To the design office,

We run the rescue station for a group of coal mines. When a district has burned it is sealed behind dams, and before anyone goes back in we must know its air and the state of its roadways. We need a remote-controlled wheeled inspection vehicle, two a year.

It goes in through the dam's pipe, which has a clear bore of 800 mm. Beyond it, the free width is 1.25 m. Expect steps of 200 mm, water 100 mm deep and slopes of 30 degrees along the roadway. One fill or charge should last for 500 m of travel. Our crews carry it to the dam, so please aim at 200 kg ready to go.

It must report methane, carbon dioxide, carbon monoxide, oxygen, temperature and humidity. Methane gathers under the roof, so it should also sample air at least 0.7 m above its own highest point. We want to see forward and back in the dark.

Our console uses a 4 mm signal cable with two pairs, one for a V.23 modem and one for RS-485. The vehicle must work at the end of 500 m of it, and the cable must not be dragged over rubble.

The vehicle has to stay live in any mixture of methane and air: equipment group I, category M1, to IEC 60079. No light alloy may be exposed on the outside. If the cable, the current or the drive's energy fails, it must stop and hold itself on the slope. Someone standing beside it must be able to stop it too.

You are a sheet-metal and welding shop. Two a year will not pay for press tools or moulds, and two fitters with hand tools must be able to assemble and overhaul it.

## Design

**1. What the roadway asks**

I size the drives for 230 kg, since I expect to overrun the 200. On 30 degrees the weight pulls back with 230 × 9.81 × 0.5 = 1.13 kN. A wheel carries about 600 N. The other hard cases are the pipe, the step, and a wheel that rides up on a stone.

**2. Energy that may stay live in methane**

- Flameproof motors would have to be switched off in rich methane. An intrinsically safe pack gives 14.8 V × 1.5 A = 22 W, which against 1.13 kN is 0.02 m/s before any loss.
- So gas does the work and electricity only switches and measures. A 20 litre nitrogen bottle at 200 bar feeds a 10 bar reducer. Nitrogen adds no oxygen to a sealed district.

**3. Creeping instead of driven wheels**

- Air motors would need a reducer at each wheel, and they leak at walking pace. Instead the rear brakes hold while two rams push the hull 300 mm. Then the legs are drawn up one at a time, while the other three brakes hold.
- A 32 mm bore gives 0.9 × 1 MPa × 804 mm² = 724 N, so the pair gives 1.45 kN. A 25 mm bore would give 0.88 kN for the pair and stall.
- Two brakes hold 240 N m; the slope asks 1.13 kN × 0.165 m = 186 N m.
- The legs slide at every step, so each runs on a profile rail with two carriages 140 mm apart. Arms and supports move seldom and slide on PTFE-faced pads.

**4. Wide in the roadway, narrow in the pipe**

- A fixed narrow track would fit the pipe but give a poor stance on rubble. Each rear carriage therefore slides 230 mm sideways, which takes the rear track from 510 to 970 mm.
- The legs also swing through 90 degrees. A 100 mm cylinder with stages of 20 and 160 mm gives four heights and pushes 0.9 × 7,854 = 7.1 kN; I estimate that rising from the folded pose takes 5.4.
- The carriages hang on S355 bars, 40 × 5 mm. A wheel about 660 mm behind a pair of bars 192 mm apart loads each with 600 × 660 / 192 = 2.1 kN. At 248 mm from the outer bush, with Z = 4,217 mm³, that is about 121 MPa against a yield of 355. A stone can leave the whole weight on two wheels, 1.13 kN each, which makes it 228 MPa. The bars' welds still have to be worked out for fatigue.
- The bars are bored wider at the tip, which never reaches the outer bush.

**5. A front axle that steers, lifts and creeps**

- The front axle hangs on two telescopic arms 256 mm apart. One ram out by 125 mm turns it by atan(125/256) = 26 degrees. A kingpin with its own cylinder would steer as well, but the arms can also creep the vehicle through the pipe while the rear legs are folded.
- An 80 mm cylinder swings the arms. It pulls to raise them and pushes to carry the hull: it can push 4.5 kN, and I estimate a load of 3.1.
- For the step, two front supports swing down and extend 200 mm. Their 40 mm rams push 1.13 kN each, about the whole weight together. They lift the axle onto the step; the hull is then set down on the stowed supports, pushed on, and the rear wheels are drawn over.

**6. A hull round the bottle**

- Two 1.5 mm spines form the bottle's channel and tie the bulkhead to the tail. A folded rib on each keeps its upper edge from buckling.
- The hull is 304 sheet and tube, which needs no paint in wet air. An aluminium hull would be lighter but is barred outside, so aluminium is used only under steel: manifolds, valves, instrument boxes, the sensor chamber, the jib's deck and actuator, and cylinder parts.
- The covers are 0.8 mm painted steel.

**7. Stopping when anything fails**

- Sixteen drives have 5/3 valves with a closed centre, so a move stops when the current goes. Eight spring-return 3/2 valves release the brakes, the rod locks and the lift's blocking valves, all of which hold without gas.
- The main valve shuts and vents without current. A stop button on the tail breaks every coil's feed.

**8. Air, sight and cable**

- A jib with a filter draws air through a dryer, a chamber with four gas sensors, and a pump. A separate probe reads temperature and humidity.
- A camera and a lamp face each way. A lithium-ion pack feeds cameras, lamps and valves; a nickel-cadmium pack feeds the modem and sensors. Optocouplers part the two circuits.
- The reel rides on board and pays the cable out, so nothing is dragged on the way in. It has a friction drag but no drive, so it can't wind the cable back. The drum holds 11.9 litres up to its flanges and the cable fills 6.3, so loose winding is allowed.
- Hoses pass grommets and hang in loops. Each rear brake's hose is coiled on its leg and pays out the stroke.

**9. Making two a year**

- *Laser and brake:* floor, walls, bulkhead, covers and boxes. Bends have an inside radius of one thickness. Lugs are cut in pairs and reamed in line after welding.
- *Sawn tube:* rims, rails, the cross beam and telescopes, in stock sections.
- *Turning:* pins, bosses, hubs and stub axles. The bearing seat, shoulder and thread of an axle are cut in one chucking.
- *Milling:* manifolds, sensor chamber and bronze slide blocks.
- *Nylon powder printing:* telescope sleeves, valve boxes and jib guard, whose pockets and posts would otherwise need moulds.
- *Bedding in epoxy:* pads are set to the tube's true size, and guide bushes on the bars of their own finished carriage. This takes up tube tolerance and weld distortion.
- *Bought:* cylinders, valves, brakes, wheels, bearings, rails, bottle, reducer, packs, sensors, cameras and lamps.

**10. Assembly and service**

1. Weld the hull, carriages, tubes, axle and covers; bed the guide bushes.
2. Fit valve banks, batteries, instrument boxes and the rear camera.
3. Fit the spread cylinders, then slide in the carriages.
4. Build each telescope round its cylinder, then pin legs, supports, arms and axle. Pins go in by hand and are kept by circlips.
5. Fit brakes, hubs and wheels as each axle goes on, then the front camera, reel and bottle, and the jib's deck with its actuator.
6. Test for leaks, fit the top cover, lower the jib through its slot, and close the side shells and the hood.

The bottle is filled in place and the packs charge through a socket in the bulkhead. Screws release the brakes for towing by the eyes in the tail plates.

**11. Check against the brief**

| Target | Verdict |
|---|---|
| 800 mm pipe | To be tested: I estimate a needed bore of 790, with 36 mm under the folded vehicle on a level floor |
| 1.25 m free width | Met: 1,097 mm over the tyres, fully spread |
| 200 mm step | To be tested |
| 100 mm water | To be tested: the brakes' undersides are 165 − 62 = 103 mm up, and tyre squash uses that, so their seals must hold |
| 30 degrees | Force and brakes met at 230 kg; grip to be tested, as it asks a friction of about 0.9. A wet or loose floor gives rubber less, so there it will slip: would you accept a gentler slope there, set by a pull test? |
| 500 m on one fill | Missed: about 2.3 of 3,600 normal litres a step gives roughly 460 m on a firm level floor, and much less uphill. The bottle must grow to at least 20 × 500 / 460 = 22 litres for the level alone, and the hull with it, since a longer one meets the tail's cross tube and a thicker one the spines; what slopes and the four missing rod locks add has to be worked out, and it costs weight. The charge is met: 500 / 0.3 steps × 3 strokes × 2 s = 2.8 hours, while the packs last 10 / 1.5 = 6.7 and 7 / 1 = 7 hours at their current limits |
| 200 kg | Missed: about 230 kg estimated, before the additions named in this table, with which the drives must be worked out again. Could you send more bearers, so that none carries more than at 200 kg? |
| Gases, temperature, humidity, sight both ways | Met by the instruments fitted, except for two ranges: carbon dioxide ends at 5% and carbon monoxide at 1,000 ppm, and a burned district can hold more. Which ranges do you need? Those two sensors must be chosen to suit |
| Sampling 0.7 m above the top | Met: 1,970 − 1,152 = 818 mm above the reel |
| Signal cable | Met on the way in: 500 m on board, both pairs through a slip ring. Whether modem and RS-485 work over that length, barriers included, is to be tested. Missed on the way back: the crew must pull the slack in over the rubble. The reel needs a rewind drive that takes the cable up as the vehicle returns, and a moving guide, since the fixed eye would heap it in the middle of the drum; whether current or gas turns them has to be worked out |
| Category M1 | To be tested by a test house |
| No exposed light alloy | To be tested on the bought cylinders: their aluminium caps lie in stainless tubes or a jacket, which alone would leave the ends bare, so end faces, mounts and lock housings are ordered in steel too |
| Stop and hold on any failure, or by the button | Missed if a ram leaks, the rest to be tested on a slope: brakes and rod locks close by springs, but the leg and steering rams have no lock and hold on trapped gas, so a leak lets the hull slip by part of their stroke. Each of these four rams needs a spring-applied rod lock, which adds weight, a release line and some gas at every release. Which valves release them has to be worked out: all 24 places on the manifolds are taken, and of the three spare outlets two open with the rear brakes, which must hold while the leg rams push, and one with the lock of the arms' cylinder, which carries the hull. The lift cylinders hold on trapped gas too, behind their blocking valves: whether the hull still holds when a leak there has set its tail down is part of the slope test |
| Two a year, no press tools or moulds | Met |
| Two fitters with hand tools | To be tested |

Weak spots:

- The front axle cannot roll, so a stone under one wheel twists it and the arms. Their stresses have yet to be worked out.
- The carriages' end plates may take a small local set under the worst load. This stays open: the 6 mm plates must be made thicker or ribbed until they take none.
- The fold has a fixed order: carriages in first, then strokes out, then legs up. Otherwise the tyres meet the reel. The controls must refuse any move that would bring them together, by the reed switches, yet let the spread legs fold at a step; that interlock isn't in the model yet.
- The nickel-cadmium pack must go back for recycling.

The model that follows still lacks the four rod locks with their valves, the rewind drive with its guide, and the larger bottle with a hull to suit. It can't be released for cutting until all three are drawn in and the weak spots in axle, arms, end plates and bar welds are settled.

design.py (build123d, millimetres) builds the pieces and their assembly, and ends with product, the parts list, where each made piece names the folder of its shop programs. Its other words: bodies: what moves as one, the first standing still; joins: how the copies of a body hold; joints: a tree, each at 0 in the pose drawn; stops: copies that meet at the end of a range; loops: pins that close a linkage; rolls: how it runs on the floor; cables: drawn only; order: each copy with the way it comes from, and how far; show: about six seconds of the product at work; along: threaded on before the wire is fixed; yearly: how many are made in a year; spec: the ratings, loads, sizes and flows of such a product; drives: what moves each axis; tools: tool points with their payload. Part 1 of 6:

FILE: design.py
"""GMRI: a nitrogen-driven inspection robot for dammed-off districts of coal mines.

Sizes are in the robot's own frame: x forward from the front axle, y to its left, z up from the floor."""
import math
from collections import defaultdict, namedtuple
from itertools import combinations

from build123d import *


def sin(degrees):
    return math.sin(math.radians(degrees))


def cos(degrees):
    return math.cos(math.radians(degrees))


def tan(degrees):
    return math.tan(math.radians(degrees))


X, Y, Z = Vector(1, 0, 0), Vector(0, 1, 0), Vector(0, 0, 1)
SIDES = {"left": 1, "right": -1}
WORLD = Rot(0, 0, -90)  # the robot heads toward -y
FLIP = Rot(180, 0, 0)
FROM_BOTTOM = (Align.CENTER, Align.CENTER, Align.MIN)
FROM_TOP = (Align.CENTER, Align.CENTER, Align.MAX)

# ---------------------------------------------------------------- fasteners
PITCH = {3: 0.5, 4: 0.7, 5: 0.8, 6: 1, 8: 1.25, 10: 1.5, 12: 1.5, 16: 1.5, 20: 1.5, 45: 1.5}
CLEAR = {3: 3.4, 4: 4.5, 5: 5.5, 6: 6.6, 8: 9, 10: 11, 12: 12.5, 16: 16.5, 32: 32.5, 45: 45.5}
CLINCH_NUTS = {4: (5.4, 7.9), 5: (6.4, 8.7)}  # self-clinching, by thread: hole and body
CLINCH_HOLE = CLINCH_NUTS[5][0]
STANDOFF_HOLE, STANDOFF_LENGTH = 4.2, 8  # self-clinching standoffs M3
G18, G18_PITCH = 9.73, 0.907  # pipe thread G1/8
G14, G14_PITCH = 13.16, 1.337  # pipe thread G1/4
GLAND, GLAND_LENGTH = 12, 22  # M12 x 1.5 grips one lead of 3 to 6.5
GROMMET_HOLE, GROMMET_BORE = 35, 28

# ---------------------------------------------------------------- hull
FLOOR_Z, FLOOR_T = 615, 1.5
BULKHEAD_X, BULKHEAD_T, BULKHEAD_WINDOW, BULKHEAD_WINDOW_PITCH = -665, 1.5, (66, 112), (124, 190)
SLOPE_X, SLOPE_ANGLE, SLOPE_LENGTH = -1110, 42, 455  # the floor rises toward the tail
HALF_WIDTH, SHOULDER_X, TAPER = 300, -945, 12  # the flanks run in from the shoulder to the nose
WALL_T = 1.2
TOP_Z = 1082
SPINE_Y, SPINE_T, SPINE_END_X = 108, 1.5, -1420  # the two spines form the bottle's channel
SPINE_RIB_WIDTH, SPINE_RIB_Z, SPINE_RIB_DROP = 12, 1051, 7  # a rib under the shell keeps each spine's upper chord from buckling
BEAM, BEAM_Z = 50, 625  # cross beam under the bulkhead
RIM, RIM_WALL, STAY_WALL = 25, 1, 1.5
RAIL, RAIL_END_X = 30, -1065  # side rails, beak rails and struts
BEAK_Y, BEAK_Z, BEAK_END_X, BEAK_STRUT_X = 66, 850, -165, -490
BEAK_PLATE_T, BEAK_SLOT, BEAK_SLOT_X = 2, (30, 70), 55
TAIL_Y, TAIL_T, TOWING_EYE, TOWING_EYE_D = 86, 3, (-1622, 725), 26
TAIL_STAYS, BULKHEAD_STAY_Z = (115, 400), 1030  # cross stays hand the loads of tail plates and lift ribs to the spines
COVER_T = 0.8
EDGE_BREAK = 0.2  # on the open edges of large sheets and tubes, which are brushed; small ones are tumbled
NOSE_PLATE_T = 5

# ---------------------------------------------------------------- pivots
PIN, EYE_PIN, PIN_HEAD = 20, 16, 4
PIN_BORES = {PIN: 14, EYE_PIN: 10}
PIN_PLAY, PIN_FLOAT = 0.05, 0.3  # on the shank, which goes in by hand, and along the pin
BUSH_D, BUSH_LENGTH, BUSH_FLANGE_D = 23, 21.5, 30
BOSS_D, BOSS_HOLE = 30, 30.3
CHEEK_T, CHEEK_GAP, CHEEK_EAR = 5, 84, 22
LUG_T, LUG_GAP, LUG_EAR, LUG_REACH = 5, 21, 17, 60
EYE_WIDTH, EYE_R = 20, 15
DOUBLER = (64, 76, 6)  # spreads a lug's or a mast's load on a thin wall
CIRCLIPS = {PIN: (19, 1.2), EYE_PIN: (15.2, 1)}  # DIN 471: groove diameter, thickness

# ---------------------------------------------------------------- telescopes
OUTER, INNER, LEG_INNER, TUBE_WALL = 80, 60, 50, 2  # a leg's inner tube is as wide as the others, and lower
BOSS_OFFSET = OUTER / 2 + BOSS_D / 2  # of a boss that lies on its tube
ROOT_CAP_T, END_CAP_T = 4, 2
LIGHT_WALL = 1.5  # of the arms' and supports' tubes, which carry no rail
SLEEVE_LENGTH, SLEEVE_PLAY, SLEEVE_FLANGE, SLEEVE_LIP, LEG_SLEEVE_LENGTH = 34, 0.25, 6, 3, 16
SLEEVE_FIXING, PISTON_SCREW_Z, PISTON_SCREW_SINK = 26, 21, 3
INSERT_D, INSERT_LENGTH = 5, 6  # heat-set inserts M4 hold the mouth sleeves; the screws end 2 short of the inner tube
SEAM_GROOVE = (10, 1.2)  # the sleeves clear the weld seam inside the outer tube
PAD, PAD_PROUD, PISTON_PAD_X, MOUTH_PAD_X = (20, 20, 1.5), 0.25, 9, -8  # PTFE-faced; bedded in epoxy to the tube's true size
PAD_Y, PISTON_PAD_Y = 16, 24  # the pads run beside the corners, where the wall is stiff
WIPER_T, WIPER_RIM, WIPER_GRIP = 1.5, 7, 0.25
ANCHOR_T, ANCHOR_X, ANCHOR_LENGTH, ANCHOR_SCREW, ANCHOR_PLAY = 4, 50, 28, 18, 0.15  # a folded stirrup ties the rod to the inner tube
ANCHOR_WIDTH, ANCHOR_SCREW_Y, ROD_PLAY = 36, 10, 0.5  # it is clamped between a jam nut and a lock nut
INNER_START, INNER_NOSE = 16, 26  # root cap to the inner tube, drawn in; and how far that runs on past its pin, axle or ankle
# root and mouth: ends of the outer tube from the pivot; reach: pivot to pin, axle or ankle, drawn in; out: how far it stands out;
# inner: height of the inner tube; offset: pivot to the outer tube's axis; turn: of the cylinder about that axis
Telescope = namedtuple("Telescope", "name root mouth reach stroke out bore lock inner offset turn wall")
ARM = Telescope("Arm", 25, 368, 522, 125, 0, 40, False, INNER, BOSS_OFFSET, 0, LIGHT_WALL)
LEG = Telescope("Leg", 110, 424, 470, 300, 0, 32, False, LEG_INNER, BOSS_OFFSET, 90, TUBE_WALL)
SUPPORT = Telescope("Support", -44, 405, 506, 200, 36, 40, True, INNER, 19, -90, LIGHT_WALL)
# a leg slides at every step, under the wheel's load: it runs on a wide miniature profile rail of size 15 inside its outer tube
TRACK, TRACK_START, TRACK_PITCH, TRACK_ROWS = (520, 42, 9.5), -100, 40, 23
BACKING = (TRACK[0], 70, 4)  # a bar outside the wall hands the rail's load to the tube's corners
RUNNER, RUNNER_HEIGHT, RUNNER_SCREWS, RUNNER_TAP, RUNNER_X, KEY_HOLE = (74, 60, 12.6), 16, (35, 45), 4.5, (-58, 82), 7.5
LEG_RISE = TUBE_WALL + RUNNER_HEIGHT + (LEG_INNER - OUTER) / 2  # of the inner tube's axis over the outer one's

# ---------------------------------------------------------------- cylinders
BAR = 10  # working pressure
Rod = namedtuple("Rod", "d thread pitch length")  # ISO 15552 and ISO 21287, by bore
RODS = {32: Rod(12, 10, 1.25, 22), 40: Rod(16, 12, 1.25, 24), **dict.fromkeys((63, 80, 100), Rod(20, 16, 1.5, 32))}
ROD_NUTS = {10: (16, 10, 11), 12: (18, 12, 16), 16: (24, 16, 36)}  # by thread: across flats, height, grams
JAM_NUTS = {10: (16, 5, 5), 12: (18, 6, 8)}  # ISO 8675, likewise
RAM_FLANGES, RAM_FLANGE_T, RAM_PORT_INSET = {32: (32.5, 45), 40: (38, 52)}, 12, 10  # ISO 15552, by bore: the square of four M6, and the flange
RAM_TAIL, RAM_TAIL_LENGTH, RAM_TAIL_PORTS = 45, 16, 16  # a round 63 bore is held by its tail, M45 x 1.5
PISTON, RAM_CAP, RAM_LOCK = 18, 24, 50
NIPPLE_D, NIPPLE_LENGTH, NIPPLE_SLOT = 12, 16, 15  # push-in fittings G1/8, 13.9 across their corners
SWITCH_SOCKET_D, SWITCH_SOCKET_SLOT = 8, 11  # the reed switches' lead is plugged in from outside
Cylinder2 = namedtuple("Cylinder2", "bore stroke closed size")  # closed: eye to eye; both have a rod lock
SWING_CYLINDER = Cylinder2(40, 125, 305, 46)  # the swing takes 115: the support meets either stop with 5 of the stroke left
BRIDGE_CYLINDER = Cylinder2(80, 160, 362, 93)
LIFT_BORE, LIFT_D, LIFT_SHORT, LIFT_LONG = 100, 104, 20, 160  # two stages back to back give four heights
LIFT_PISTON, LIFT_MIDDLE, LIFT_CAP, LIFT_TOP_EYE, LIFT_FOOT_EYE = 16, 14, 16, 37, 47.5
BLOCKER_D, BLOCKER_LENGTH = 15, 12  # the blocking valves in its ports

# ---------------------------------------------------------------- wheels
TYRE_R, TYRE_WIDTH, LUG_COUNT, LUG_HEIGHT = 165, 127, 20, 9
RIM_R, RIM_FLANGE_R, RIM_WIDTH, RIM_T = 76, 87.5, 100, 2.5
WHEEL_OFFSET = 72  # mounting face of the stub axle to the middle of the tyre
STUB_SCREWS = 32  # square of four M8
STUB_FLANGE_D, STUB_FLANGE_T, STUB_PILOT, STUB_COLLAR_D, STUB_BORE = 62, 12, 5, 31, 12
STUB_WIDE_BORE, STUB_WIDE_END = 18, 40
STUB_THREAD, STUB_END, STUB_RELIEF_D, STUB_RELIEF = 20, 120, 17.6, (103, 106)
BEARING_BORE, BEARING_D, BEARING_WIDTH, BEARING_RING = 25, 52, 15, 33.6  # 6205
BEARING_Z, BEARING_SEAT, STUB_SEAT = (48, 92), BEARING_D - 0.02, BEARING_BORE - 0.01  # N7 in the hub, g6 on the axle
SPACER_D, SPACER_WALL, SPACER_LENGTH = 32, 3, BEARING_Z[1] - BEARING_Z[0] - BEARING_WIDTH
HUB_D, HUB_FLATS, HUB_START, HUB_FLATS_END, HUB_END, HUB_BORE = 60, 57, 35, 49, 115, 46
HUB_RELIEF_D, CAP_GROOVE_D, CAP_GROOVE = 52.6, 53, (110, 112)
HUB_RECESS_D, HUB_SHOULDER = 53, 4  # hollowed between the bearings' shoulders
HUB_RECESS = (BEARING_Z[0] + BEARING_WIDTH + HUB_SHOULDER, BEARING_Z[1] - HUB_SHOULDER)
HUB_FLANGE_D, HUB_FLANGE_FLATS, HUB_FLANGE_Z, HUB_FLANGE_T, WHEEL_BOLT_CIRCLE = 108, 82, 80, 8, 90
HUB_SCALLOP_R, HUB_SCALLOP_AT = 25, 56  # the flange is cut away between the wheel bolts
BRAKE_D, DRAG_D, BRAKE_END, BRAKE_WALL, ROTOR_Z, ROTOR_T = 124, 96, 54, 6, 37, 10
BRAKE_PORT_R = 53

# ---------------------------------------------------------------- rear legs
LEG_ANGLE = 83  # below the horizontal
LEG_TRAVEL, LEG_RANGE = 76.5, 90  # swung up from there: with the long stage in, to creep; with both stages in, for the dam pipe
HIP_X, HIP_Y = -1411, 290
HIP_Z = TYRE_R + LEG.reach * sin(LEG_ANGLE) + (BOSS_OFFSET - LEG_RISE) * cos(LEG_ANGLE)
SPREAD, SPREAD_OUT, SPREAD_BORE = 230, 145, 63
HOUSING_S, HOUSING_N, HOUSING_T, HOUSING_BEVEL = (60, 306), (5, 121), 3, 16  # up the slope and square to it, from the hip
HOUSING_IN, HOUSING_OUT, END_PLATE_T, BACK_PLATE_T = 52, 122, 6, 2  # across, from the leg's middle
HOUSING_RIB, HOUSING_RIB_S, HOUSING_RIB_Y, HOUSING_CROSS_RIB_S = (170, 12, 2), 195, 60, 106
LANE_S, LANE_N = sum(HOUSING_S) / 2, sum(HOUSING_N) / 2
BAR_LANE, RAM_LANE = (92, 27), -35  # from the housing's middle; the bars lie on a diagonal, and pass those of the other carriage
GUIDE_D, GUIDE_WALL, GUIDE_LENGTH = 40, 5, 440
GUIDE_BORE = GUIDE_D - 2 * GUIDE_WALL
GUIDE_TIP_BORE, GUIDE_TAPER = 35, (110, 165)  # the tip, which never reaches the outer bush, is bored out; the wall grows between these depths
GUIDE_BEVEL = 3.5  # for the groove weld in the end plate
GUIDE_CHROME = 25  # microns; the last 20 mm, where the bar is welded, stay bare and are painted with the carriage
GUIDE_GROUND, GUIDE_LEAD = GUIDE_D - 0.1 - 2 * GUIDE_CHROME / 1000, (0.8, 3)  # d8 over the chrome, with a lead-in
GUIDE_SLEEVE_D, GUIDE_SLEEVE_WALL, GUIDE_SLEEVE_Y, GUIDE_SLEEVE_LENGTH = 50, 2, 262, 356
SLEEVE_CAP_LENGTH, SLEEVE_CAP_WALL, SLEEVE_CAP_END = 80, 1.5, 3  # beyond the far tail plate nothing bears, and a cap covers the drawn-in bar
SLEEVE_SPIGOT_D, SLEEVE_SPIGOT_BORE, SLEEVE_SPIGOT_LENGTH = GUIDE_SLEEVE_D - 2 * GUIDE_SLEEVE_WALL - 0.4, 43.5, 15
GUIDE_BUSH_D, GUIDE_BUSH_LENGTH, GUIDE_BUSH_SPAN = 45, 25, 170
YOKE_Y, YOKE_T, YOKE_TIP, YOKE_WINDOW, YOKE_WINDOW_D = 225, 5, 12, (36, 14), 36
MAST, MAST_WALL, MAST_N, MAST_TOP, MAST_PIN, MAST_LUG_REACH, GUSSET_T = 50, 3, 38, 490, 450, 52, 3
HORN_REACH, HORN_HEIGHT, HORN_PLAY = 30, 5, 0.15  # gussets and hip cheeks clasp the housing, and are welded to it all round
HIP_WINDOW_D, HIP_WINDOW = 32, (32, 0, 34)
LEG_LUG_X, LEG_LUG_REACH = 126, 18
HOSE_BRACKET, HOSE_BRACKET_S, HOSE_BRACKET_Y = (36, 26, 3), 255, -25
LEG_TIE_X, ARM_TIE_X = 255, 90  # hose ties

# ---------------------------------------------------------------- front supports
SUPPORT_X, SUPPORT_Y, SUPPORT_Z, SUPPORT_ANGLE = -634, 225, 570, 100  # stowed, it lies close under the floor
SUPPORT_BOSS, SUPPORT_BOSS_OUT, SWING_Y = 139, 44, 150  # the boss runs inboard to the crank of the swing cylinder
SUPPORT_BOSS_Y, SUPPORT_GAP = SUPPORT_Y + SUPPORT_BOSS_OUT - SUPPORT_BOSS / 2, SUPPORT_BOSS + CHEEK_GAP - OUTER
HINGE_T, HINGE_GAP = 4, 66  # the two plates that carry the boss stand at the edges of the tube's flat
SWING_CRANK = (68, -33)  # the cylinder's pin from the pivot, along and across the support
SWING_ANCHOR_X, SWING_ANCHOR_REACH = -1009, 35
REST_X, REST_T = SWING_ANCHOR_X - 20, 3  # a stowed support bears on this rib when the hull is set down on it
STOP_D, STOP_Z = 16, -34  # the stop bar meets the root cap, and draws away from the fittings as the support is stowed
FOOT_T, FOOT_LENGTH = 3, 96

# ---------------------------------------------------------------- arms and bridge
ARM_X, ARM_Y, ARM_Z, ARM_ANGLE, ARM_RANGE = -560, 128, 644, 10, (-50, 6)
ARM_TRAVEL, ARM_PIPE = -8, 0  # where the bridge is locked to creep, and for the dam pipe
BRIDGE_LIFT_TOP, BRIDGE_LIFT_FOOT = (-600, 1040), (175, 40)
TIE = 40  # as high as the arms, so that it meets their top and bottom walls
ARM_HOLE_D, ARM_HOLES = 30, range(45, 206, 40)  # lighten an inner tube's sides where it never leaves the outer one
ARM_COLLAR, ARM_COLLAR_T, ARM_COLLAR_PLAY, ARM_COLLAR_X = (88, 98), 3, 0.3, ARM.mouth - 6  # a flange keeps each outer tube's mouth square under the pads' load
BRIDGE_T, BRIDGE_GAP, BRIDGE_HALF, BRIDGE_REAR, BRIDGE_FRONT = 3, 70, 182, 30, 46
STEER = math.degrees(math.atan(ARM.stroke / (2 * ARM_Y)))  # with one ram out
STEER_TRAVEL = math.ceil(2 * ARM_Y / cos(STEER) - 2 * ARM_Y)  # of the right pin along the beam
SLIDER, SLIDER_T, SLIDER_TONGUE, SLIDER_CORNER, SLIDER_PLAY = 36, 3, 28, 2, 0.25  # greased bronze blocks carry the pins in the beam
POST, POST_X, AXLE, AXLE_DROP, AXLE_HALF, AXLE_PLATE_T = 40, 5, 50, 235, 128, 8
POST_WALL, VENT, GUARD_DROP, BRAKE_GUARD_T = 3, 4, 135, 3
AXLE_WALL = 3  # the post stands on it, and rocks it whenever one wheel rides up

# ---------------------------------------------------------------- reel
REEL_X, REEL_Z, REEL_PLATE_T, REEL_PLATE_HEIGHT = -1805, 905, 8, 120
SHROUD_R, SHROUD_WIDTH, SHROUD_T = 246, 180, 0.8
DRUM_R, DRUM_FLANGE_R, DRUM_WIDTH, DRUM_T, DRUM_WEB_T, COIL_R = 150, 228, 130, 0.8, 1.5, 205  # inside the shroud
DRUM_WINDOWS = (12, 166, 210, 30)  # in a flange: how many, between which radii, and the spokes' width
TETHER_EYE_D, TETHER_EYE_HEAD, TETHER_EYE_BORE, TETHER_EYE_Z, TETHER_EYE_THROAT, TETHER_BRACKET_T = 35, 42, 12, (-5, 16), 10, 3
TETHER_EXIT = (70, -78)  # second eye from the first: outward and down
# the three eyes hang on an arm of their own, which reaches round the shroud to the middle, between the folded wheels
TETHER_ARM_D, TETHER_ARM_WALL, TETHER_ARM_BEND, TETHER_ARM_Y, TETHER_ARM_Z, TETHER_ARM_END = 25, 1.5, 50, -38, 225, -28
TETHER_ARM_X = SHROUD_R + SHROUD_T + TETHER_BRACKET_T + TETHER_ARM_D / 2
TETHER_FOOT, TETHER_FOOT_SCREWS, TETHER_FOOT_X = (42, 62, 6), (24, 44), SHROUD_R + 22
SEAM = 0.2  # root gap of a rolled seam

# ---------------------------------------------------------------- gas, jib and instruments
BOTTLE_D, BOTTLE_BODY, BOTTLE_NECK, BOTTLE_OUTLET = 204, 640, 780, 825
BOTTLE_X, BOTTLE_Z, BOTTLE_ANGLE = -708, 749, 18
BOTTLE_TURN = -60  # about its axis: the outlet lies under the valve's cap
NECK_RING_D, VALVE_CAP_Z, VALVE_CAP_THREAD, VALVE_CAP_WALL, VALVE_CAP_LENGTH = 80, 756, 16, 2.5, 130  # ISO 11117: W80 x 1/11
REDUCER_X, REDUCER_Z, REDUCER_D, REDUCER_LENGTH, REDUCER_INLET_D = -1045, 1020, 54, 50, 14  # on the right spine, under the shell
SADDLES, SADDLE_T, BOTTLE_STOP_T, CRADLE_T, CRADLE_WIDTH, CRADLE_ANGLE = (130, 420), 2, 3, 1.5, 60, 110
SADDLE_DROP, SADDLE_HEIGHT = 122, 84  # its horns reach above the spines' low windows, where they are welded
MANIFOLD_ROWS, MANIFOLD_Y = (75, 205), 192
MANIFOLD, GALLERY_Z = (50, 140, 24), 15
MANIFOLD_RELIEF = (114, 8.5)  # length and depth; it stands on its two ends
STATIONS, STATION_PITCH, GALLERY_PITCH = 6, 20, 15
# the valves of each side and row, from the spine outward
LEG_VALVES = ("stroke", "short stage", "long stage", "rear brake", "spread", "leg lock")
VALVES = {1: (("jib", "bridge lock", "steering", "support lock", "support", "swing"), LEG_VALVES),
          -1: (("bridge", "front brake", "steering", "support lock", "support", "swing"), LEG_VALVES)}
SPRUNG = {"front brake": 2, "rear brake": 1, "bridge lock": 1, "support lock": 2, "leg lock": 2}  # the 3/2 valves, and how many of their twin outlets are used
THROTTLE_LENGTH, REGULATOR_LENGTH, LOWERING_BAR = 22, 24, 3
LOWERING = {"short stage": 1, "long stage": 1, "bridge": 1, "support": 1, "swing": 0}  # the outlet that drives the way of the weight: 0 to the head end, 1 to the rod end
GALLERY_D, PORT_DEPTH, STATION_PORT, MANIFOLD_TAP = 8.8, 9, 4, 10
VALVE_WIDTH, VALVE_HEIGHT, VALVE_LENGTH, VALVE_SCREW = 18, 28, 120, (7.5, 6)
BATTERY, BATTERY_X, BATTERY_Y = (170, 80, 70), -795, 158
BOX, BOX_DEPTH, BOX_T, BOX_X, BOX_Z = 250, 68, 1.5, -825, 852
BOX_FRAME_T, BOX_FRAME_WIDTH, GASKET_T, GASKET_SQUEEZE = 3, 16, 1.5, 0.25
BOX_GLANDS = {1: [(y, z) for y in range(-90, 91, 36) for z in (22, 48)], -1: [(y, 34) for y in (-70, -15, 40, 90)]}  # control box on the left, gas box on the right
BOARD, BOARD_HOLES, BOARD_T = (110, 80), (100, 70), 1.6
VALVE_BOX, VALVE_BOX_WALL, VALVE_BOX_X, VALVE_BOX_Z, VALVE_LID_T = (156, 104, 50), 3, -1115, 925, 3
FOAM_T, FOAM_SQUEEZE, WASHER_T = 3, 1, 1
CHAMBER, SENSOR_PITCH, SENSOR_THREAD, SENSOR_TAP = (150, 32, 25), 30, 20, 11
DECK_Z, DECK_T, DECK_LENGTH, DECK_FLANGE = 967, 2, 170, 28
JIB_X, JIB_Z, JIB_CRANK, JIB_CRANK_T, JIB_TAIL = -825, 1015, 85, 6, 25
JIB_HOLE_D, JIB_HOLE_Z = 30, 1021  # for the jib's screw and hoses
JIB_D, JIB_WALL, JIB_LENGTH, JIB_SHAFT, JIB_SLOT = 10, 1, 980, 12, (-14, 8)  # 1 m with its filter
CAMERA_X, REAR_CAMERA_X, REAR_CAMERA_PLATE_Z = -270, -1510, 640
CAMERA_D, CAMERA_BORE, CAMERA_LENGTH = 54, 48, 236
CAMERA_WIDE_BORE, CAMERA_LAND = 51, 24  # the wall is full only under the threads
CAMERA_PITCH, CAMERA_THREAD_LENGTH, CAMERA_RELIEF, CAMERA_RELIEF_D, CAMERA_EDGE = 1.5, 16, 3, 51.6, 0.3
CAMERA_CAP_D, CAMERA_CAP_LIP, CAMERA_WINDOW, CAMERA_PANE_D, CAMERA_PANE_T = 62, 4, 42, 52, 6
CAMERA_CAP_DEPTH, CAMERA_CAP_RECESS, CAMERA_CAP_RELIEF, CAMERA_RECESS_D, CAMERA_CAP_RELIEF_D = 22, 8, 12, 52.4, 54.6
CAMERA_SEAL = GASKET_T - GASKET_SQUEEZE
CAMERA_STACK = CAMERA_PANE_T + 2 * CAMERA_SEAL  # pane between two gaskets
CAMERA_COLLAR_D, CAMERA_COLLAR_BORE, CAMERA_COLLAR_WIDTH, CAMERA_COLLAR_CHAMFER = 63, CAMERA_D + 0.2, 36, 2
CAMERA_POST_D, CAMERA_POST, COLLAR_SCREW_LENGTH = 26, 20, 5
DOWEL, DOWEL_LENGTH, DOWEL_X, DOWEL_HOLE = 3, 8, 9.5, 3.1  # aims a camera
CAMERA_MODULE, LAMP_THREAD, LAMP_STEM, REAR_LAMP_Y = 70, 32, 12, 62
SWITCH_BOX, SWITCH_BOX_Y, SWITCH_PLATE_T = (56, 100, 44), 172, 3


# ================================================================ frames and places
def facing(point, way):
    """A place whose z points that way."""
    return Plane(origin=point, z_dir=way).location


def astern(x, y, z, rise):
    """A frame whose x points to the rear and rises by that angle."""
    return Pos(x, y, z) * Rot(0, rise, 0) * Rot(0, 0, 180)


def aimed(start, end):
    """A frame at start whose x points at end, with y across the robot."""
    return Plane(origin=start, x_dir=end - start, z_dir=(end - start).cross(Y)).location


def point(frame, x=0, y=0, z=0):
    return (frame * Pos(x, y, z)).position


def way(frame, x=0, y=0, z=0):
    return (point(frame, x, y, z) - frame.position).normalized()


def profile(p):
    """A point as seen from the side."""
    return p.X, p.Z


def mirrored(p, side=-1):
    return Vector(p.X, side * p.Y, p.Z)


def on_side(place, side):
    """A place on the left flank, or its twin on the right."""
    return facing(mirrored(place.position, side), mirrored(way(place, z=1), side))


def both_sides(places):
    return [on_side(p, side) for p in places for side in (1, -1)]


def twin(place, side):
    """The frame of a mirrored piece."""
    return Plane(origin=mirrored(place.position, side), x_dir=mirrored(way(place, x=1), side), z_dir=mirrored(way(place, z=1), side)).location


def grid(across, up):
    return [Pos(i * across / 2, j * up / 2) for i in (-1, 1) for j in (-1, 1)]


def flank(x, z, out=0):
    """A point on the left flank's outer face, or that far outside it."""
    if x == SHOULDER_X:
        return Vector(x + out * tan(TAPER / 2), HALF_WIDTH + out, z)
    return Vector(x, min(HALF_WIDTH + out, HALF_WIDTH + out / cos(TAPER) - (x - SHOULDER_X) * tan(TAPER)), z)


def in_facet(x, z, a, b, c):
    """The point at x and z in the plane through a, b and c."""
    n = (b - a).cross(c - a)
    return Vector(x, a.Y - (n.X * (x - a.X) + n.Z * (z - a.Z)) / n.Y, z)


SLOPE = astern(SLOPE_X, 0, FLOOR_Z, SLOPE_ANGLE)
HIPS = astern(HIP_X, 0, HIP_Z, SLOPE_ANGLE)  # the carriages lie parallel to the floor's slope
BOTTLE = astern(BOTTLE_X, 0, BOTTLE_Z, BOTTLE_ANGLE) * Rot(0, 0, 90) * Rot(90, 0, 0)  # z along the bottle, y up
ARMS = Pos(ARM_X, 0, ARM_Z) * Rot(0, -ARM_ANGLE, 0)
BRIDGE = ARMS * Pos(ARM.reach + ARM.out, 0, BOSS_OFFSET)
REEL = Plane(origin=(REEL_X - REEL_PLATE_T, 0, REEL_Z), x_dir=-Y, z_dir=-X).location  # y up
JIB = Pos(JIB_X, 0, JIB_Z)

# corners of the left shell and of the hood, on their inner faces
PEAK, KEEL, CHIN = flank(SHOULDER_X, 898), flank(SHOULDER_X, 660), flank(-765, 690)
HEEL, CHEEK = flank(-1300, 800), flank(-435, 912)
CROWN = Vector(-1085, 190, TOP_Z)
TEMPLE = in_facet(-690, TOP_Z, PEAK, CHEEK, CROWN)
NAPE = in_facet(-1440, 930, PEAK, HEEL, CROWN)
BROW = Vector(-545, 60, 1105)
NOSE_Z = 1000
SNOUT = in_facet(-280, NOSE_Z + RIM / 2 + NOSE_PLATE_T, CHEEK, TEMPLE, BROW)
TIP = Vector(-160, 58, SNOUT.Z)
HOOD_RISE = (BROW.Z - TOP_Z) / (BROW.X - TEMPLE.X)

# centre line of the left half of the rim frame, from the tail to the nose
RIM_TAIL_X = point(SLOPE, SLOPE_LENGTH, 0, -FLOOR_T).X - RIM / 2
RIM_LINE = [Vector(RIM_TAIL_X, 234, 922), flank(-1322, 793, RIM / 2), flank(SHOULDER_X, 644, RIM / 2), flank(-760, 675, RIM / 2),
            flank(-424, 900, RIM / 2), Vector(-272, 70, NOSE_Z), Vector(-168, 52, NOSE_Z)]
RIM_NAMES = ["tail", "rear", "keel", "front", "brow", "nose"]

# screw places lie between the two pieces, z toward the head
SHELL_SCREWS = [facing(flank(x, z), Y if x < SHOULDER_X else Vector(sin(TAPER), cos(TAPER), 0))
                for x, z in ((-1170, 763), (-1010, 705), (-860, 696), (-645, 794), (-560, 851))]
TOP_SCREWS = [facing((x, SPINE_Y + SPINE_T, TOP_Z - 16), Y) for x in (-1230, -1395)]
SHELL_TAB, SHELL_TAB_HEIGHT = (0.35, 0.85), 22  # a tab holds each shell's upper edge to the spine, over that part of the way from crown to nape
RIDGE = aimed(Vector(CROWN.X, SPINE_Y + SPINE_T, CROWN.Z), Vector(NAPE.X, SPINE_Y + SPINE_T, NAPE.Z))  # z points down
RIDGE_LENGTH = math.dist(profile(CROWN), profile(NAPE))
TAB_SCREWS = [facing(point(RIDGE, part * RIDGE_LENGTH, 0, -13), Y) for part in (0.4, 0.8)]
HOOD_SCREWS = [facing((-643, y, TOP_Z + (-643 - TEMPLE.X) * HOOD_RISE), (-HOOD_RISE, 0, 1)) for y in (-48, 48)]
NOSE_SCREWS = [Pos(-215, y, SNOUT.Z) for y in (-25, 25)]
DECK_SCREWS = [facing((JIB_X + x, SPINE_Y, DECK_Z + 17), Y) for x in (-65, 65)]
GUARD_SCREWS = [Pos(JIB_X + x, y, DECK_Z) for x in (-72, 72) for y in (-85, 85)]
JIB_MOTOR_SCREWS = [Pos(JIB_X + x, 32, DECK_Z) for x in (-22, 22)]
SHROUD_SCREWS = grid(140, 100)
TETHER_ARM_SCREWS = [Pos(TETHER_FOOT_X, TETHER_ARM_Y) * p for p in grid(*TETHER_FOOT_SCREWS)]
BOX_SCREWS = grid(BOX - 60, BOX - 60)
VALVE_BOX_SCREWS = [Pos(x, 0) for x in (-65, 65)]
REDUCER_SCREWS = [Pos(0, y) for y in (-19, 19)]
VALVE_LID_SCREWS = grid(VALVE_BOX[0] - 12, VALVE_BOX[1] - 12)
MANIFOLD_SCREWS = [Pos(i * GALLERY_PITCH / 2, i * 63) for i in (-1, 1)]
BATTERY_SCREWS = [Pos(x, 0) for x in (-98, 98)]
LID_SCREWS = [Rot(0, 0, a) * Pos(x, (BOX - BOX_FRAME_WIDTH) / 2 - 1) for a in range(0, 360, 90) for x in (-116, -58, 0, 58)]


def on_spine(x, z, side):
    """A frame on a spine's outer face: y up, z outward."""
    return Plane(origin=(x, side * (SPINE_Y + SPINE_T), z), x_dir=-side * X, z_dir=side * Y).location


def manifold_place(side, row):
    return SLOPE * Pos(MANIFOLD_ROWS[row], -side * MANIFOLD_Y) * Rot(0, 0, 90 + 90 * side)


BANKS = [(side, row) for side in (1, -1) for row in range(len(MANIFOLD_ROWS))]

# hose and cable ways with grommets, on the left; z points into the hull
FLOOR_WAYS = {"support": Pos(-1000, 275, FLOOR_Z), "swing": Pos(-1010, 60, FLOOR_Z), "leg": Pos(-1060, 60, FLOOR_Z), "tail": SLOPE * Pos(345, -150), "reel": SLOPE * Pos(428, -150)}
FLOOR_GROMMETS = both_sides(FLOOR_WAYS.values())[:-1]  # only the left side has a way to the reel
BULKHEAD_WAYS = {"arm": facing((BULKHEAD_X, 208, 730), -X), "bridge": facing((BULKHEAD_X, 208, 850), -X)}
PROBE = facing((BULKHEAD_X + BULKHEAD_T, -140, 1000), X)
CHARGING_SOCKET = facing((BULKHEAD_X + BULKHEAD_T, 160, 920), X)
SWITCH_SEAT = Pos(RIM_TAIL_X + (RIM - SWITCH_BOX[0]) / 2, SWITCH_BOX_Y, RIM_LINE[0].Z + RIM / 2 + SWITCH_PLATE_T)
SWITCH_BOX_SCREWS = [Pos(-14, y) for y in (-30, 30)]

# what the instrument boxes carry, in their frames
CONTROL_BOARDS = {"Main board": Pos(-20, 46), "Camera board": Pos(-20, -46)}
SENSOR_BOARD, CHAMBER_PLACE, PUMP_PLACE, DRYER_PLACE = Pos(32, 62), Pos(0, -66), Pos(-68, 66) * Rot(0, 0, 180), Pos(0, -15) * Rot(0, 0, -90)
SENSORS = ("Methane sensor", "Carbon dioxide sensor", "Carbon monoxide sensor", "Oxygen sensor")
SOCKETS = {  # middles of the keyed sockets on each board
    "Main board": {"tether": (44, 18), "sensors": (44, 2), "key": (44, -11), "pack": (44, -22), "link": (0, -32)},
    "Camera board": {"link": (0, 32), "tether": (28, 32), "front lamp": (44, 24), "front": (44, 12), "rear": (44, -2), "rear lamp": (44, -14),
                     "left valves": (34, -32), "right valves": (18, -32), "switches": (1, -32), "pack": (-14, -32)},
    "Sensor board": {"bus": (-44, 16), "pump": (-44, -12), "probe": (-20, 32), **{name: (-30 + 20 * i, -32) for i, name in enumerate(SENSORS)}},
    "Valve board": {"bus": (-44, -14), "coils": (-12, -20), "switches": (30, -20)},
}
CHAMBER_SCREWS = [Pos(i * 64, i * 11) for i in (-1, 1)]
PUMP_SCREWS = [Pos(x, 0) for x in (-36, 36)]
DRYER_SCREWS = [Pos(-23, y) for y in (-40, 40)]
GAS_STANDOFFS = [*(SENSOR_BOARD * p for p in grid(*BOARD_HOLES)), *(CHAMBER_PLACE * p for p in CHAMBER_SCREWS),
                 *(PUMP_PLACE * p for p in PUMP_SCREWS), *(DRYER_PLACE * p for p in DRYER_SCREWS)]
CONTROL_STANDOFFS = [board * p for board in CONTROL_BOARDS.values() for p in grid(*BOARD_HOLES)]


def gland_places(side):
    """On the outside of an instrument box's rear wall."""
    return [facing((side * BOX / 2, y, z), side * X) for y, z in BOX_GLANDS[side]]


# ================================================================ features
def belt(*circles):
    """A face whose edge runs anticlockwise round circles (x, y, radius); without a radius, a sharp corner."""
    circles = [(Vector(c[0], c[1]), c[2] if len(c) > 2 else 0) for c in circles]
    runs = []
    for (a, ra), (b, rb) in zip(circles, circles[1:] + circles[:1]):
        heading = math.atan2((b - a).Y, (b - a).X) + math.asin((ra - rb) / (b - a).length)
        out = Vector(math.sin(heading), -math.cos(heading))
        runs.append((a + out * ra, b + out * rb))
    edges = []
    for (p, q), (r, _) in zip(runs, runs[1:] + runs[:1]):
        edges.append(Edge.make_line(p, q))
        if (r - q).length > 1e-6:
            edges.append(Edge.make_tangent_arc(q, q - p, r))
    return Face(Wire(edges))


def polygon(corners, radius=0):
    """A face through the corners, which are rounded if a radius is given."""
    face = Face(Wire.make_polygon([Vector(c) for c in corners]))
    return face.fillet_2d(radius, face.vertices()) if radius else face


def slab(face, thickness, mode=Mode.ADD):
    """Extrudes a side view evenly to both sides."""
    extrude(Plane.XZ * face, amount=thickness / 2, both=True, mode=mode)


def turned(outline, mode=Mode.ADD, arc=360):
    """Revolves an outline of (diameter, z) about z."""
    revolve(Plane.XZ * polygon([(d / 2, z) for d, z in outline]), Axis.Z, arc, mode=mode)


def groove(d, outside, low, high):
    """Cuts a groove down to the diameter d."""
    turned([(d, low), (outside + 0.5, low), (outside + 0.5, high), (d, high)], Mode.SUBTRACT)


def round_bar(d, length, *places, mode=Mode.ADD):
    with Locations(*places):
        Cylinder(d / 2, length, align=FROM_BOTTOM, mode=mode)


def pierce(d, *places, reach=9):
    """Holes through a wall."""
    with Locations(*places):
        Cylinder(d / 2, 2 * reach, mode=Mode.SUBTRACT)


def drill(d, depth, *places):
    """Blind holes that end in the drill's point."""
    with Locations(*places):
        Cylinder(d / 2, depth, align=FROM_TOP, mode=Mode.SUBTRACT)
    with Locations(*(p * Pos(0, 0, -depth) * FLIP for p in places)):
        Cone(d / 2, 0, d / 2 / tan(59), align=FROM_BOTTOM, mode=Mode.SUBTRACT)


def tap(d, depth, *places):
    """Blind threads; the core hole goes three pitches deeper."""
    drill(round(d - PITCH[d], 1), depth + 3 * PITCH[d], *places)
    with Locations(*places):
        Cylinder(d / 2, depth, align=FROM_TOP, mode=Mode.SUBTRACT)


def square_tube(side, wall, start, end, height=None, edge_break=0):
    """Cold-formed tube along x; it is square unless a height is given."""
    height = height or side
    with BuildSketch(Plane.YZ.offset(start)) as section:
        RectangleRounded(side, height, 2 * wall)
        RectangleRounded(side - 2 * wall, height - 2 * wall, wall, mode=Mode.SUBTRACT)
    tube = extrude(section.sketch, amount=end - start, dir=X)
    if edge_break:
        chamfer(tube.edges().filter_by(Plane.YZ), edge_break)


def round_tube(d, wall, length):
    """Round tube along z, about its middle."""
    with BuildPart() as tube:
        Cylinder(d / 2, length)
        Hole(d / 2 - wall)
    return tube.part


def break_edges(sheet, edge_break):
    """Chamfers both faces of a flat or rolled sheet all round."""
    if edge_break:
        chamfer([edge for face in sheet.faces().sort_by(SortBy.AREA)[-2:] for edge in face.edges()], edge_break)


def break_window(sheet, edge_break):
    """Chamfers the windows that were cut last."""
    if edge_break:
        chamfer(sheet.edges(Select.LAST).filter_by(Plane.XY), edge_break)


def facet_plate(corners, up, bent, edge_break):
    """A flat of a folded sheet; its sides are chamfered unless they run into a bend."""
    plate = Solid.extrude(polygon(corners), up)
    free = [(a + b) / 2 + up * top for k, (a, b) in enumerate(zip(corners, corners[1:] + corners[:1])) if k not in bent for top in (0, 1)]
    return plate.chamfer(edge_break, None, [edge for edge in plate.edges() if edge.center() in free]) if edge_break else plate


def fold(facets, thickness, toward, edge_break=0):
    """Sheet on flat facets, bent at a radius of one thickness wherever two share an edge.

    The facets run the same way round; the metal lies on the side of the first that faces toward."""
    facets = [[Vector(p) for p in facet] for facet in facets]
    normals = [sum((a.cross(b) for a, b in zip(f, f[1:] + f[:1])), Vector()).normalized() for f in facets]
    if normals[0].dot(Vector(toward)) < 0:
        facets, normals = [f[::-1] for f in facets], [-n for n in normals]
    flats, bends, bent = [list(f) for f in facets], [], defaultdict(set)
    for i, j in combinations(range(len(facets)), 2):
        f, g = facets[i], facets[j]
        for k, (a, b) in enumerate(zip(f, f[1:] + f[:1])):
            if a not in g or b not in g:
                continue
            m, along = g.index(b), (b - a).normalized()
            angle = math.atan2(normals[i].cross(normals[j]).dot(along), normals[i].dot(normals[j]))
            radius = thickness if angle > 0 else -2 * thickness
            setback = radius * math.tan(angle / 2)
            ends = []
            for corner, inward, neighbours in ((a, along, (f[k - 1], g[(m + 2) % len(g)])), (b, -along, (f[(k + 2) % len(f)], g[m - 1]))):
                slants = [(n - corner).dot(inward) / (n - corner).cross(inward).length for n in neighbours]
                ends.append(corner + inward * setback * max(0, *slants))
            back_f, back_g = normals[i].cross(along) * setback, along.cross(normals[j]) * setback
            flats[i][k], flats[i][(k + 1) % len(f)] = ends[0] + back_f, ends[1] + back_f
            flats[j][m], flats[j][(m + 1) % len(g)] = ends[1] + back_g, ends[0] + back_g
            bent[i].add(k)
            bent[j].add(m)
            p, q, up = ends[0] + back_f, ends[1] + back_f, normals[i] * thickness
            axis = Axis(p - normals[i] * radius, along * math.copysign(1, angle))
            bends.append(Solid.revolve(polygon([p, q, q + up, p + up]), abs(math.degrees(angle)), axis))
    add([facet_plate(f, normals[i] * thickness, bent[i], edge_break) for i, f in enumerate(flats)] + bends)


def strip(stations, thickness, toward, edge_break=0):
    """Sheet folded across its width at stations (x, half width, z)."""
    stations = [Vector(s) for s in stations]
    fold([[a, b, mirrored(b), mirrored(a)] for a, b in zip(stations, stations[1:])], thickness, toward, edge_break)


def rolled(radius, thickness, width, angle):
    """Sheet rolled about z from z = 0, centred on -y; radius is the inner one."""
    wall = polygon([(radius, 0), (radius + thickness, 0), (radius + thickness, width), (radius, width)])
    revolve(Rot(0, 0, -90 - angle / 2) * (Plane.XZ * wall), Axis.Z, angle)


def closed_angle(radius):
    return 360 - math.degrees(SEAM / radius)


def hexagon(across, height, z=0):
    with BuildSketch(Plane.XY.offset(z)) as section:
        RegularPolygon(across / 2, 6, major_radius=False)
    return section.sketch, height


# ================================================================ hull
def make_floor(edge_break=EDGE_BREAK):
    front, shoulder, knee = (flank(x, FLOOR_Z, -WALL_T) for x in (BULKHEAD_X, SHOULDER_X, SLOPE_X))
    waist, end = point(SLOPE, 272, -knee.Y), point(SLOPE, SLOPE_LENGTH, -214)
    flat, slope = [front, shoulder, knee], [knee, waist, end]
    with BuildPart() as floor:
        fold([half + [mirrored(p) for p in half[::-1]] for half in (flat, slope)], FLOOR_T, -Z, edge_break)
        pierce(GROMMET_HOLE, *FLOOR_GROMMETS)
        pierce(CLEAR[5], *(manifold_place(*bank) * p for bank in BANKS for p in MANIFOLD_SCREWS))
        pierce(CLEAR[5], *(Pos(BATTERY_X, side * BATTERY_Y, FLOOR_Z) * p for side in (1, -1) for p in BATTERY_SCREWS))
        pierce(10, *(Pos(x, 0, FLOOR_Z) for x in (-700, -1070)))  # drains
    return floor.part

def make_left_wall(edge_break=EDGE_BREAK):
    low, high = (SHOULDER_X, FLOOR_Z - 5), (SHOULDER_X, 705)
    rear = [low, (SLOPE_X + 3, low[1]), (-1310, 793), (-1255, 805), high]
    notch_x, notch_z = BULKHEAD_X - 1, BEAM_Z + BEAM / 2 + 2  # passes over the cross beam
    dip_x, dip_z = BOX_X + BOX / 2 + 5, BOX_Z - BOX / 2 - 3  # leaves the screws of the instrument box free
    front = [low, high, (-810, dip_z), (dip_x, dip_z), (dip_x, 785), (-520, 900), (-440, 903), (-440, 875), (-630, notch_z), (notch_x, notch_z), (notch_x, low[1])]
    with BuildPart() as wall:
        fold([[flank(x, z, -WALL_T) for x, z in facet] for facet in (rear, front)], WALL_T, Y, edge_break)
        pierce(CLINCH_HOLE, *SHELL_SCREWS)
    return wall.part


def make_right_wall(edge_break=EDGE_BREAK):
    return mirror(make_left_wall(edge_break), Plane.XZ)


def make_cross_beam(edge_break=EDGE_BREAK):
    with BuildPart() as beam:
        square_tube(BEAM, TUBE_WALL, -HALF_WIDTH, HALF_WIDTH, edge_break=edge_break)
    return beam.part


def make_side_rail():
    with BuildPart() as rail:
        square_tube(RAIL, RIM_WALL, 0, BULKHEAD_X + BEAM - RAIL_END_X)
    return rail.part


def make_bulkhead(edge_break=EDGE_BREAK):
    half = flank(BULKHEAD_X + BULKHEAD_T, 0, -WALL_T).Y
    top, lip = (Vector(x, y, TOP_Z + (x - TEMPLE.X) * HOOD_RISE) for x, y in ((BULKHEAD_X, 76), (-628, 76)))
    wall = [Vector(BULKHEAD_X, y, z) for y, z in ((half, BEAM_Z + BEAM / 2 - 0.8), (half, 897), (104, 1070), (top.Y, 1070))] + [top]
    with BuildPart() as bulkhead:
        fold([wall + [mirrored(p) for p in wall[::-1]], [top, lip, mirrored(lip), mirrored(top)]], BULKHEAD_T, X, edge_break)
        pierce(CLINCH_HOLE, *HOOD_SCREWS)
        pierce(GROMMET_HOLE, *both_sides(BULKHEAD_WAYS.values()))
        pierce(CLEAR[16], PROBE, CHARGING_SOCKET)
        with BuildSketch(Plane.YZ.offset(BULKHEAD_X)):  # the bottle's channel is open above and below the beak rails
            with Locations((0, BEAK_Z)), GridLocations(*BULKHEAD_WINDOW_PITCH, 2, 2):
                RectangleRounded(*BULKHEAD_WINDOW, 14)
        extrude(amount=BULKHEAD_T, mode=Mode.SUBTRACT)
    return bulkhead.part


def make_spine(edge_break=EDGE_BREAK):
    foot = 6  # clears the floor's bend
    with BuildPart() as spine:
        slab(polygon([(BULKHEAD_X, FLOOR_Z), (BULKHEAD_X, 1050), (-740, TOP_Z), (CROWN.X + 5, TOP_Z), (CROWN.X, TOP_Z - 2), (SPINE_END_X, TOP_Z - 2),
                      (SPINE_END_X, FLOOR_Z + (SLOPE_X - SPINE_END_X) * tan(SLOPE_ANGLE)), profile(point(SLOPE, foot)), (SLOPE_X + foot, FLOOR_Z)]), SPINE_T)
        for window in ([(-745, 765), (-900, 765), (-928, 790), (-928, 925), (-860, 985), (-790, 985), (-695, 905), (-695, 795)],
                       [(-700, 645), (-1085, 645), (-1085, 712), (-700, 712)],
                       [(-950, 760), (-1015, 760), (-1015, 1045), (-950, 1045)], [(-1225, 850), (-1310, 850), (-1385, 915), (-1225, 985)],
                       [(-1068, 865), (-1162, 865), (-1162, 975), (-1068, 975)], [(-1045, 750), (-1108, 750), (-1108, 830), (-1045, 830)],
                       [(-1190, 725), (-1305, 825), (-1157, 825)], [(-1090, 1000), (-1245, 1000), (-1125, 1048), (-1090, 1048)]):
            slab(polygon(window, 14), 2 * SPINE_T, Mode.SUBTRACT)
        break_edges(spine, edge_break)
        beside = Pos(0, -SPINE_Y - SPINE_T)
        nuts = [*TOP_SCREWS, *TAB_SCREWS, *(on_spine(BOX_X, BOX_Z, 1) * p for p in BOX_SCREWS), *(on_spine(VALVE_BOX_X, VALVE_BOX_Z, 1) * p for p in VALVE_BOX_SCREWS)]
        pierce(CLINCH_HOLE, *(beside * p for p in nuts))
        reducer = on_spine(REDUCER_X, REDUCER_Z, 1)
        pierce(CLEAR[5], *(beside * p for p in DECK_SCREWS), *(beside * reducer * p for p in REDUCER_SCREWS))
        pierce(REDUCER_INLET_D + 4, beside * reducer)
        pierce(JIB_HOLE_D, facing((JIB_X, 0, JIB_HOLE_Z), Y))
    return spine.part


def make_spine_rib(edge_break=EDGE_BREAK):
    """It runs back from the bulkhead, between the reducer and the top cover's flange, and then down under the shell's ridge. Its stitches keep clear of both."""
    fall, end_x = (CROWN.Z - NAPE.Z) / (CROWN.X - NAPE.X), SPINE_END_X + SPINE_T
    knee_x = CROWN.X - (CROWN.Z - SPINE_RIB_DROP - SPINE_RIB_Z) / fall
    course = [(BULKHEAD_X, SPINE_RIB_Z), (knee_x, SPINE_RIB_Z), (end_x, SPINE_RIB_Z - (knee_x - end_x) * fall)]
    with BuildPart() as rib:
        strip([(x, SPINE_RIB_WIDTH / 2, z) for x, z in course], SPINE_T, -Z, edge_break)
    return rib.part


def rim_ring():
    return RIM_LINE + [mirrored(p) for p in RIM_LINE[::-1]]


def rim_place(i):
    """The frame of the rim's i-th tube, counted round the ring: x along it, y level."""
    ring = rim_ring()
    a, b = ring[i], ring[(i + 1) % len(ring)]
    return Plane(origin=a, x_dir=b - a, z_dir=(b - a).cross(Z.cross(b - a))).location


def rim_tube(i):
    ring, local = rim_ring(), Plane(rim_place(i))
    before, a, b, after = (local.to_local_coords(ring[(i + k) % len(ring)]) for k in (-1, 0, 1, 2))
    with BuildPart() as tube:
        square_tube(RIM, RIM_WALL, -RIM, b.X + RIM)
        split(bisect_by=Plane(origin=a, z_dir=X + (a - before).normalized()), keep=Keep.TOP)
        split(bisect_by=Plane(origin=b, z_dir=X + (after - b).normalized()), keep=Keep.BOTTOM)
    return tube.part


def make_left_tail_rim():
    return rim_tube(0)


def make_right_tail_rim():
    return mirror(make_left_tail_rim(), Plane.XZ)


def make_left_rear_rim():
    return rim_tube(1)


def make_right_rear_rim():
    return mirror(make_left_rear_rim(), Plane.XZ)


def make_left_keel_rim():
    return rim_tube(2)


def make_right_keel_rim():
    return mirror(make_left_keel_rim(), Plane.XZ)


def make_left_front_rim():
    return rim_tube(3)


def make_right_front_rim():
    return mirror(make_left_front_rim(), Plane.XZ)


def make_left_brow_rim():
    return rim_tube(4)


def make_right_brow_rim():
    return mirror(make_left_brow_rim(), Plane.XZ)


def make_left_nose_rim():
    return rim_tube(5)


def make_right_nose_rim():
    return mirror(make_left_nose_rim(), Plane.XZ)


def make_nose_cross_rim():
    return rim_tube(len(RIM_LINE) - 1)


def make_tail_cross_rim():
    return rim_tube(2 * len(RIM_LINE) - 1)


def make_nose_plate():
    with BuildPart() as plate:
        with BuildSketch():
            RectangleRounded(26, 108, 4)
        extrude(amount=-NOSE_PLATE_T)
        pierce(5, *(Pos(0, p.position.Y) for p in NOSE_SCREWS))
    return plate.part


def make_beak_rail():
    with BuildPart() as rail:
        square_tube(RAIL, RIM_WALL, 0, BEAK_END_X - BULKHEAD_X - BULKHEAD_T)
    return rail.part


def make_beak_strut():
    length = flank(BEAK_STRUT_X, 0, -WALL_T).Y - BEAK_Y - RAIL / 2
    with BuildPart() as strut:
        square_tube(RAIL, RIM_WALL, 0, length + RAIL)
        split(bisect_by=Plane(origin=(length, 0, 0), z_dir=(cos(TAPER), -sin(TAPER), 0)), keep=Keep.BOTTOM)
    return strut.part


def make_beak_plate():
    half, knee = BEAK_Y + RAIL / 2, BEAK_END_X - CAMERA_X + 4
    with BuildPart() as plate:
        strip([(-50, half, 0), (knee, half, 0), (knee + 34, half, -28)], BEAK_PLATE_T, Z)
        pierce(CLEAR[10], Pos())
        pierce(DOWEL_HOLE, Pos(DOWEL_X, 0))
        with BuildSketch():
            with Locations((BEAK_SLOT_X, 0)):
                RectangleRounded(*BEAK_SLOT, 5)
        extrude(amount=BEAK_PLATE_T, mode=Mode.SUBTRACT)
    return plate.part


def make_switch_plate():
    with BuildPart() as plate:
        with BuildSketch():
            RectangleRounded(*SWITCH_BOX[:2], 6)
        extrude(amount=-SWITCH_PLATE_T)
        pierce(CLEAR[5], *SWITCH_BOX_SCREWS)
    return plate.part


def make_lift_rib(edge_break=EDGE_BREAK):
    back, foot = BULKHEAD_X + BULKHEAD_T - BRIDGE_LIFT_TOP[0], BEAM_Z + BEAM / 2 - BRIDGE_LIFT_TOP[1]
    with BuildPart() as rib:
        slab(belt((back, foot), (back + 15, foot), (back + 30, -70), (0, 0, LUG_EAR), (back, 24)), LUG_T)
        break_edges(rib, edge_break)
        pierce(EYE_PIN, facing((0, 0, 0), Y))
    return rib.part


def make_arm_cheek():
    back, middle = BULKHEAD_X + BEAM - ARM_X, BEAM_Z - ARM_Z
    with BuildPart() as cheek:
        slab(belt((back, middle - 21), (0, 0, CHEEK_EAR), (back, middle + 21)), CHEEK_T)
        pierce(PIN, facing((0, 0, 0), Y))
    return cheek.part


def support_frame(y=0):
    return astern(SUPPORT_X, y, SUPPORT_Z, -SUPPORT_ANGLE)


def stop_centre():
    """The stop bar's axis, from the support's pivot."""
    return point(support_frame(), -SUPPORT.root - ROOT_CAP_T - STOP_D / 2, 0, STOP_Z - SUPPORT.offset) - support_frame().position


def make_support_cheek():
    """Its lower edge is a runner that leads an obstacle under the stowed support."""
    top, back = BEAM_Z - BEAM / 2 - SUPPORT_Z, BULKHEAD_X - SUPPORT_X
    with BuildPart() as cheek:
        slab(belt((SUPPORT.root - 2, 14 - SUPPORT.offset - OUTER / 2, 16), (*profile(stop_centre()), 14), (back + BEAM, top), (back, top)), CHEEK_T)
        slab(polygon([(-52, -52), (6, -34), (-34, -8)], 6), 2 * CHEEK_T, Mode.SUBTRACT)
        pierce(PIN, facing((0, 0, 0), Y))
        pierce(STOP_D + 0.3, facing(stop_centre(), Y))
    return cheek.part


def make_stop_bar():
    with BuildPart() as bar:
        Cylinder(STOP_D / 2, SUPPORT_GAP + 2 * CHEEK_T + 6)
    return bar.part


def make_support_rest():
    """A rib under the floor, from the spine to the wall."""
    top, foot, inner, outer = FLOOR_Z - FLOOR_T, SUPPORT_Z - SUPPORT.offset + OUTER / 2, SPINE_Y - 8, HALF_WIDTH - WALL_T
    with BuildPart() as rest:
        with BuildSketch(Plane.YZ):
            Polygon((inner, top), (inner, top - 10), (SUPPORT_Y - 36, foot), (SUPPORT_Y + 36, foot), (outer, top - 10), (outer, top), align=None)
        extrude(amount=REST_T / 2, both=True)
    return rest.part


def lug(reach, half, ear=LUG_EAR, middle=0):
    """An eye for a cylinder's pin; it stands on z = -reach, about x = middle."""
    with BuildPart() as eye:
        slab(belt((middle - half, -reach), (middle + half, -reach), (0, 0, ear)), LUG_T)
        pierce(EYE_PIN, facing((0, 0, 0), Y))
    return eye.part


def make_long_lug():
    """Its foot spans the arm tie's height."""
    return lug(LUG_REACH, 35, middle=BOSS_OFFSET - BRIDGE_LIFT_FOOT[1])


def make_swing_anchor():
    """A lug with a long foot, which spreads the swing cylinder's thrust over the floor and the support's rest."""
    top, back = SWING_ANCHOR_REACH, REST_X - SWING_ANCHOR_X
    with BuildPart() as anchor:
        slab(belt((0, 0, LUG_EAR), (28, top - 10), (105, top - 6), (105, top), (back, top), (back, 5)), LUG_T)
        pierce(EYE_PIN, facing((0, 0, 0), Y))
    return anchor.part


def make_doubler():
    with BuildPart() as plate:
        with BuildSketch():
            RectangleRounded(*DOUBLER[:2], 6)
        extrude(amount=DOUBLER[2])
    return plate.part


def make_leg_lug():
    return lug(LEG_LUG_REACH, 30, EYE_R)


def make_mast_lug():
    return lug(MAST_LUG_REACH, 36)


def lane_frame(side, y):
    """Across a carriage's lanes, that far out on its side: z outward, y square to the slope."""
    return Plane(origin=point(HIPS, LANE_S, -side * y, LANE_N), x_dir=way(HIPS, x=side), z_dir=side * Y).location


def bar_lanes(frame=Pos()):
    return [frame * Pos(i * BAR_LANE[0], i * BAR_LANE[1]) for i in (-1, 1)]


def ram_lane(frame=Pos()):
    return frame * Pos(RAM_LANE, 0)


def spread_ram_place(side):
    """The rear face of a spread cylinder, on the far tail plate; x along the cylinder."""
    return Plane(origin=ram_lane(lane_frame(side, -TAIL_Y)).position, x_dir=side * Y, z_dir=way(HIPS, z=1)).location


def tail_plate(side, edge_break):
    low, high = TAIL_STAYS[0] + RIM / 2, TAIL_STAYS[1] - RIM / 2
    seat = [profile(point(SLOPE, s, 0, -FLOOR_T - n)) for s, n in ((low, RIM), (low, 0), (high, 0), (high, RIM), (high + RIM, RIM))]
    near, far = lane_frame(side, 0), lane_frame(-side, 0)
    with BuildPart() as plate:
        slab(polygon([*seat, (-1480, 895), (-1545, 936), (REEL_X, REEL_Z + REEL_PLATE_HEIGHT / 2), (REEL_X, REEL_Z - REEL_PLATE_HEIGHT / 2),
                      (REAR_CAMERA_X - 50, REAR_CAMERA_PLATE_Z), (-1400, REAR_CAMERA_PLATE_Z)]), TAIL_T)
        for window in ([(-1612, 912), (-1685, 785), (-1775, 862), (-1775, 932)], [(-1245, 705), (-1372, 675), (-1372, 820)], [(-1505, 672), (-1555, 672), (-1580, 745), (-1540, 765)]):
            slab(polygon(window, 12), 2 * TAIL_T, Mode.SUBTRACT)
        pierce(TOWING_EYE_D, facing((TOWING_EYE[0], 0, TOWING_EYE[1]), Y))
        break_edges(plate, edge_break)
        pierce(GUIDE_SLEEVE_D + 0.4, *bar_lanes(near), *bar_lanes(far))
        pierce(barrel_d(SPREAD_BORE) + 0.6, ram_lane(near))
        pierce(CLEAR[RAM_TAIL], ram_lane(far))
    return plate.part


def make_left_tail_plate(edge_break=EDGE_BREAK):
    return tail_plate(1, edge_break)


def make_right_tail_plate(edge_break=EDGE_BREAK):
    return tail_plate(-1, edge_break)


GUIDE_BUSH_DEPTHS = (GUIDE_BUSH_SPAN + GUIDE_BUSH_LENGTH, GUIDE_BUSH_LENGTH)
# a vent, and a hole at each bush by which its bed of resin is filled
SLEEVE_HOLES = [facing((GUIDE_SLEEVE_D / 2, 0, -depth), X) for depth in (GUIDE_SLEEVE_Y, *(depth - GUIDE_BUSH_LENGTH / 2 for depth in GUIDE_BUSH_DEPTHS))]
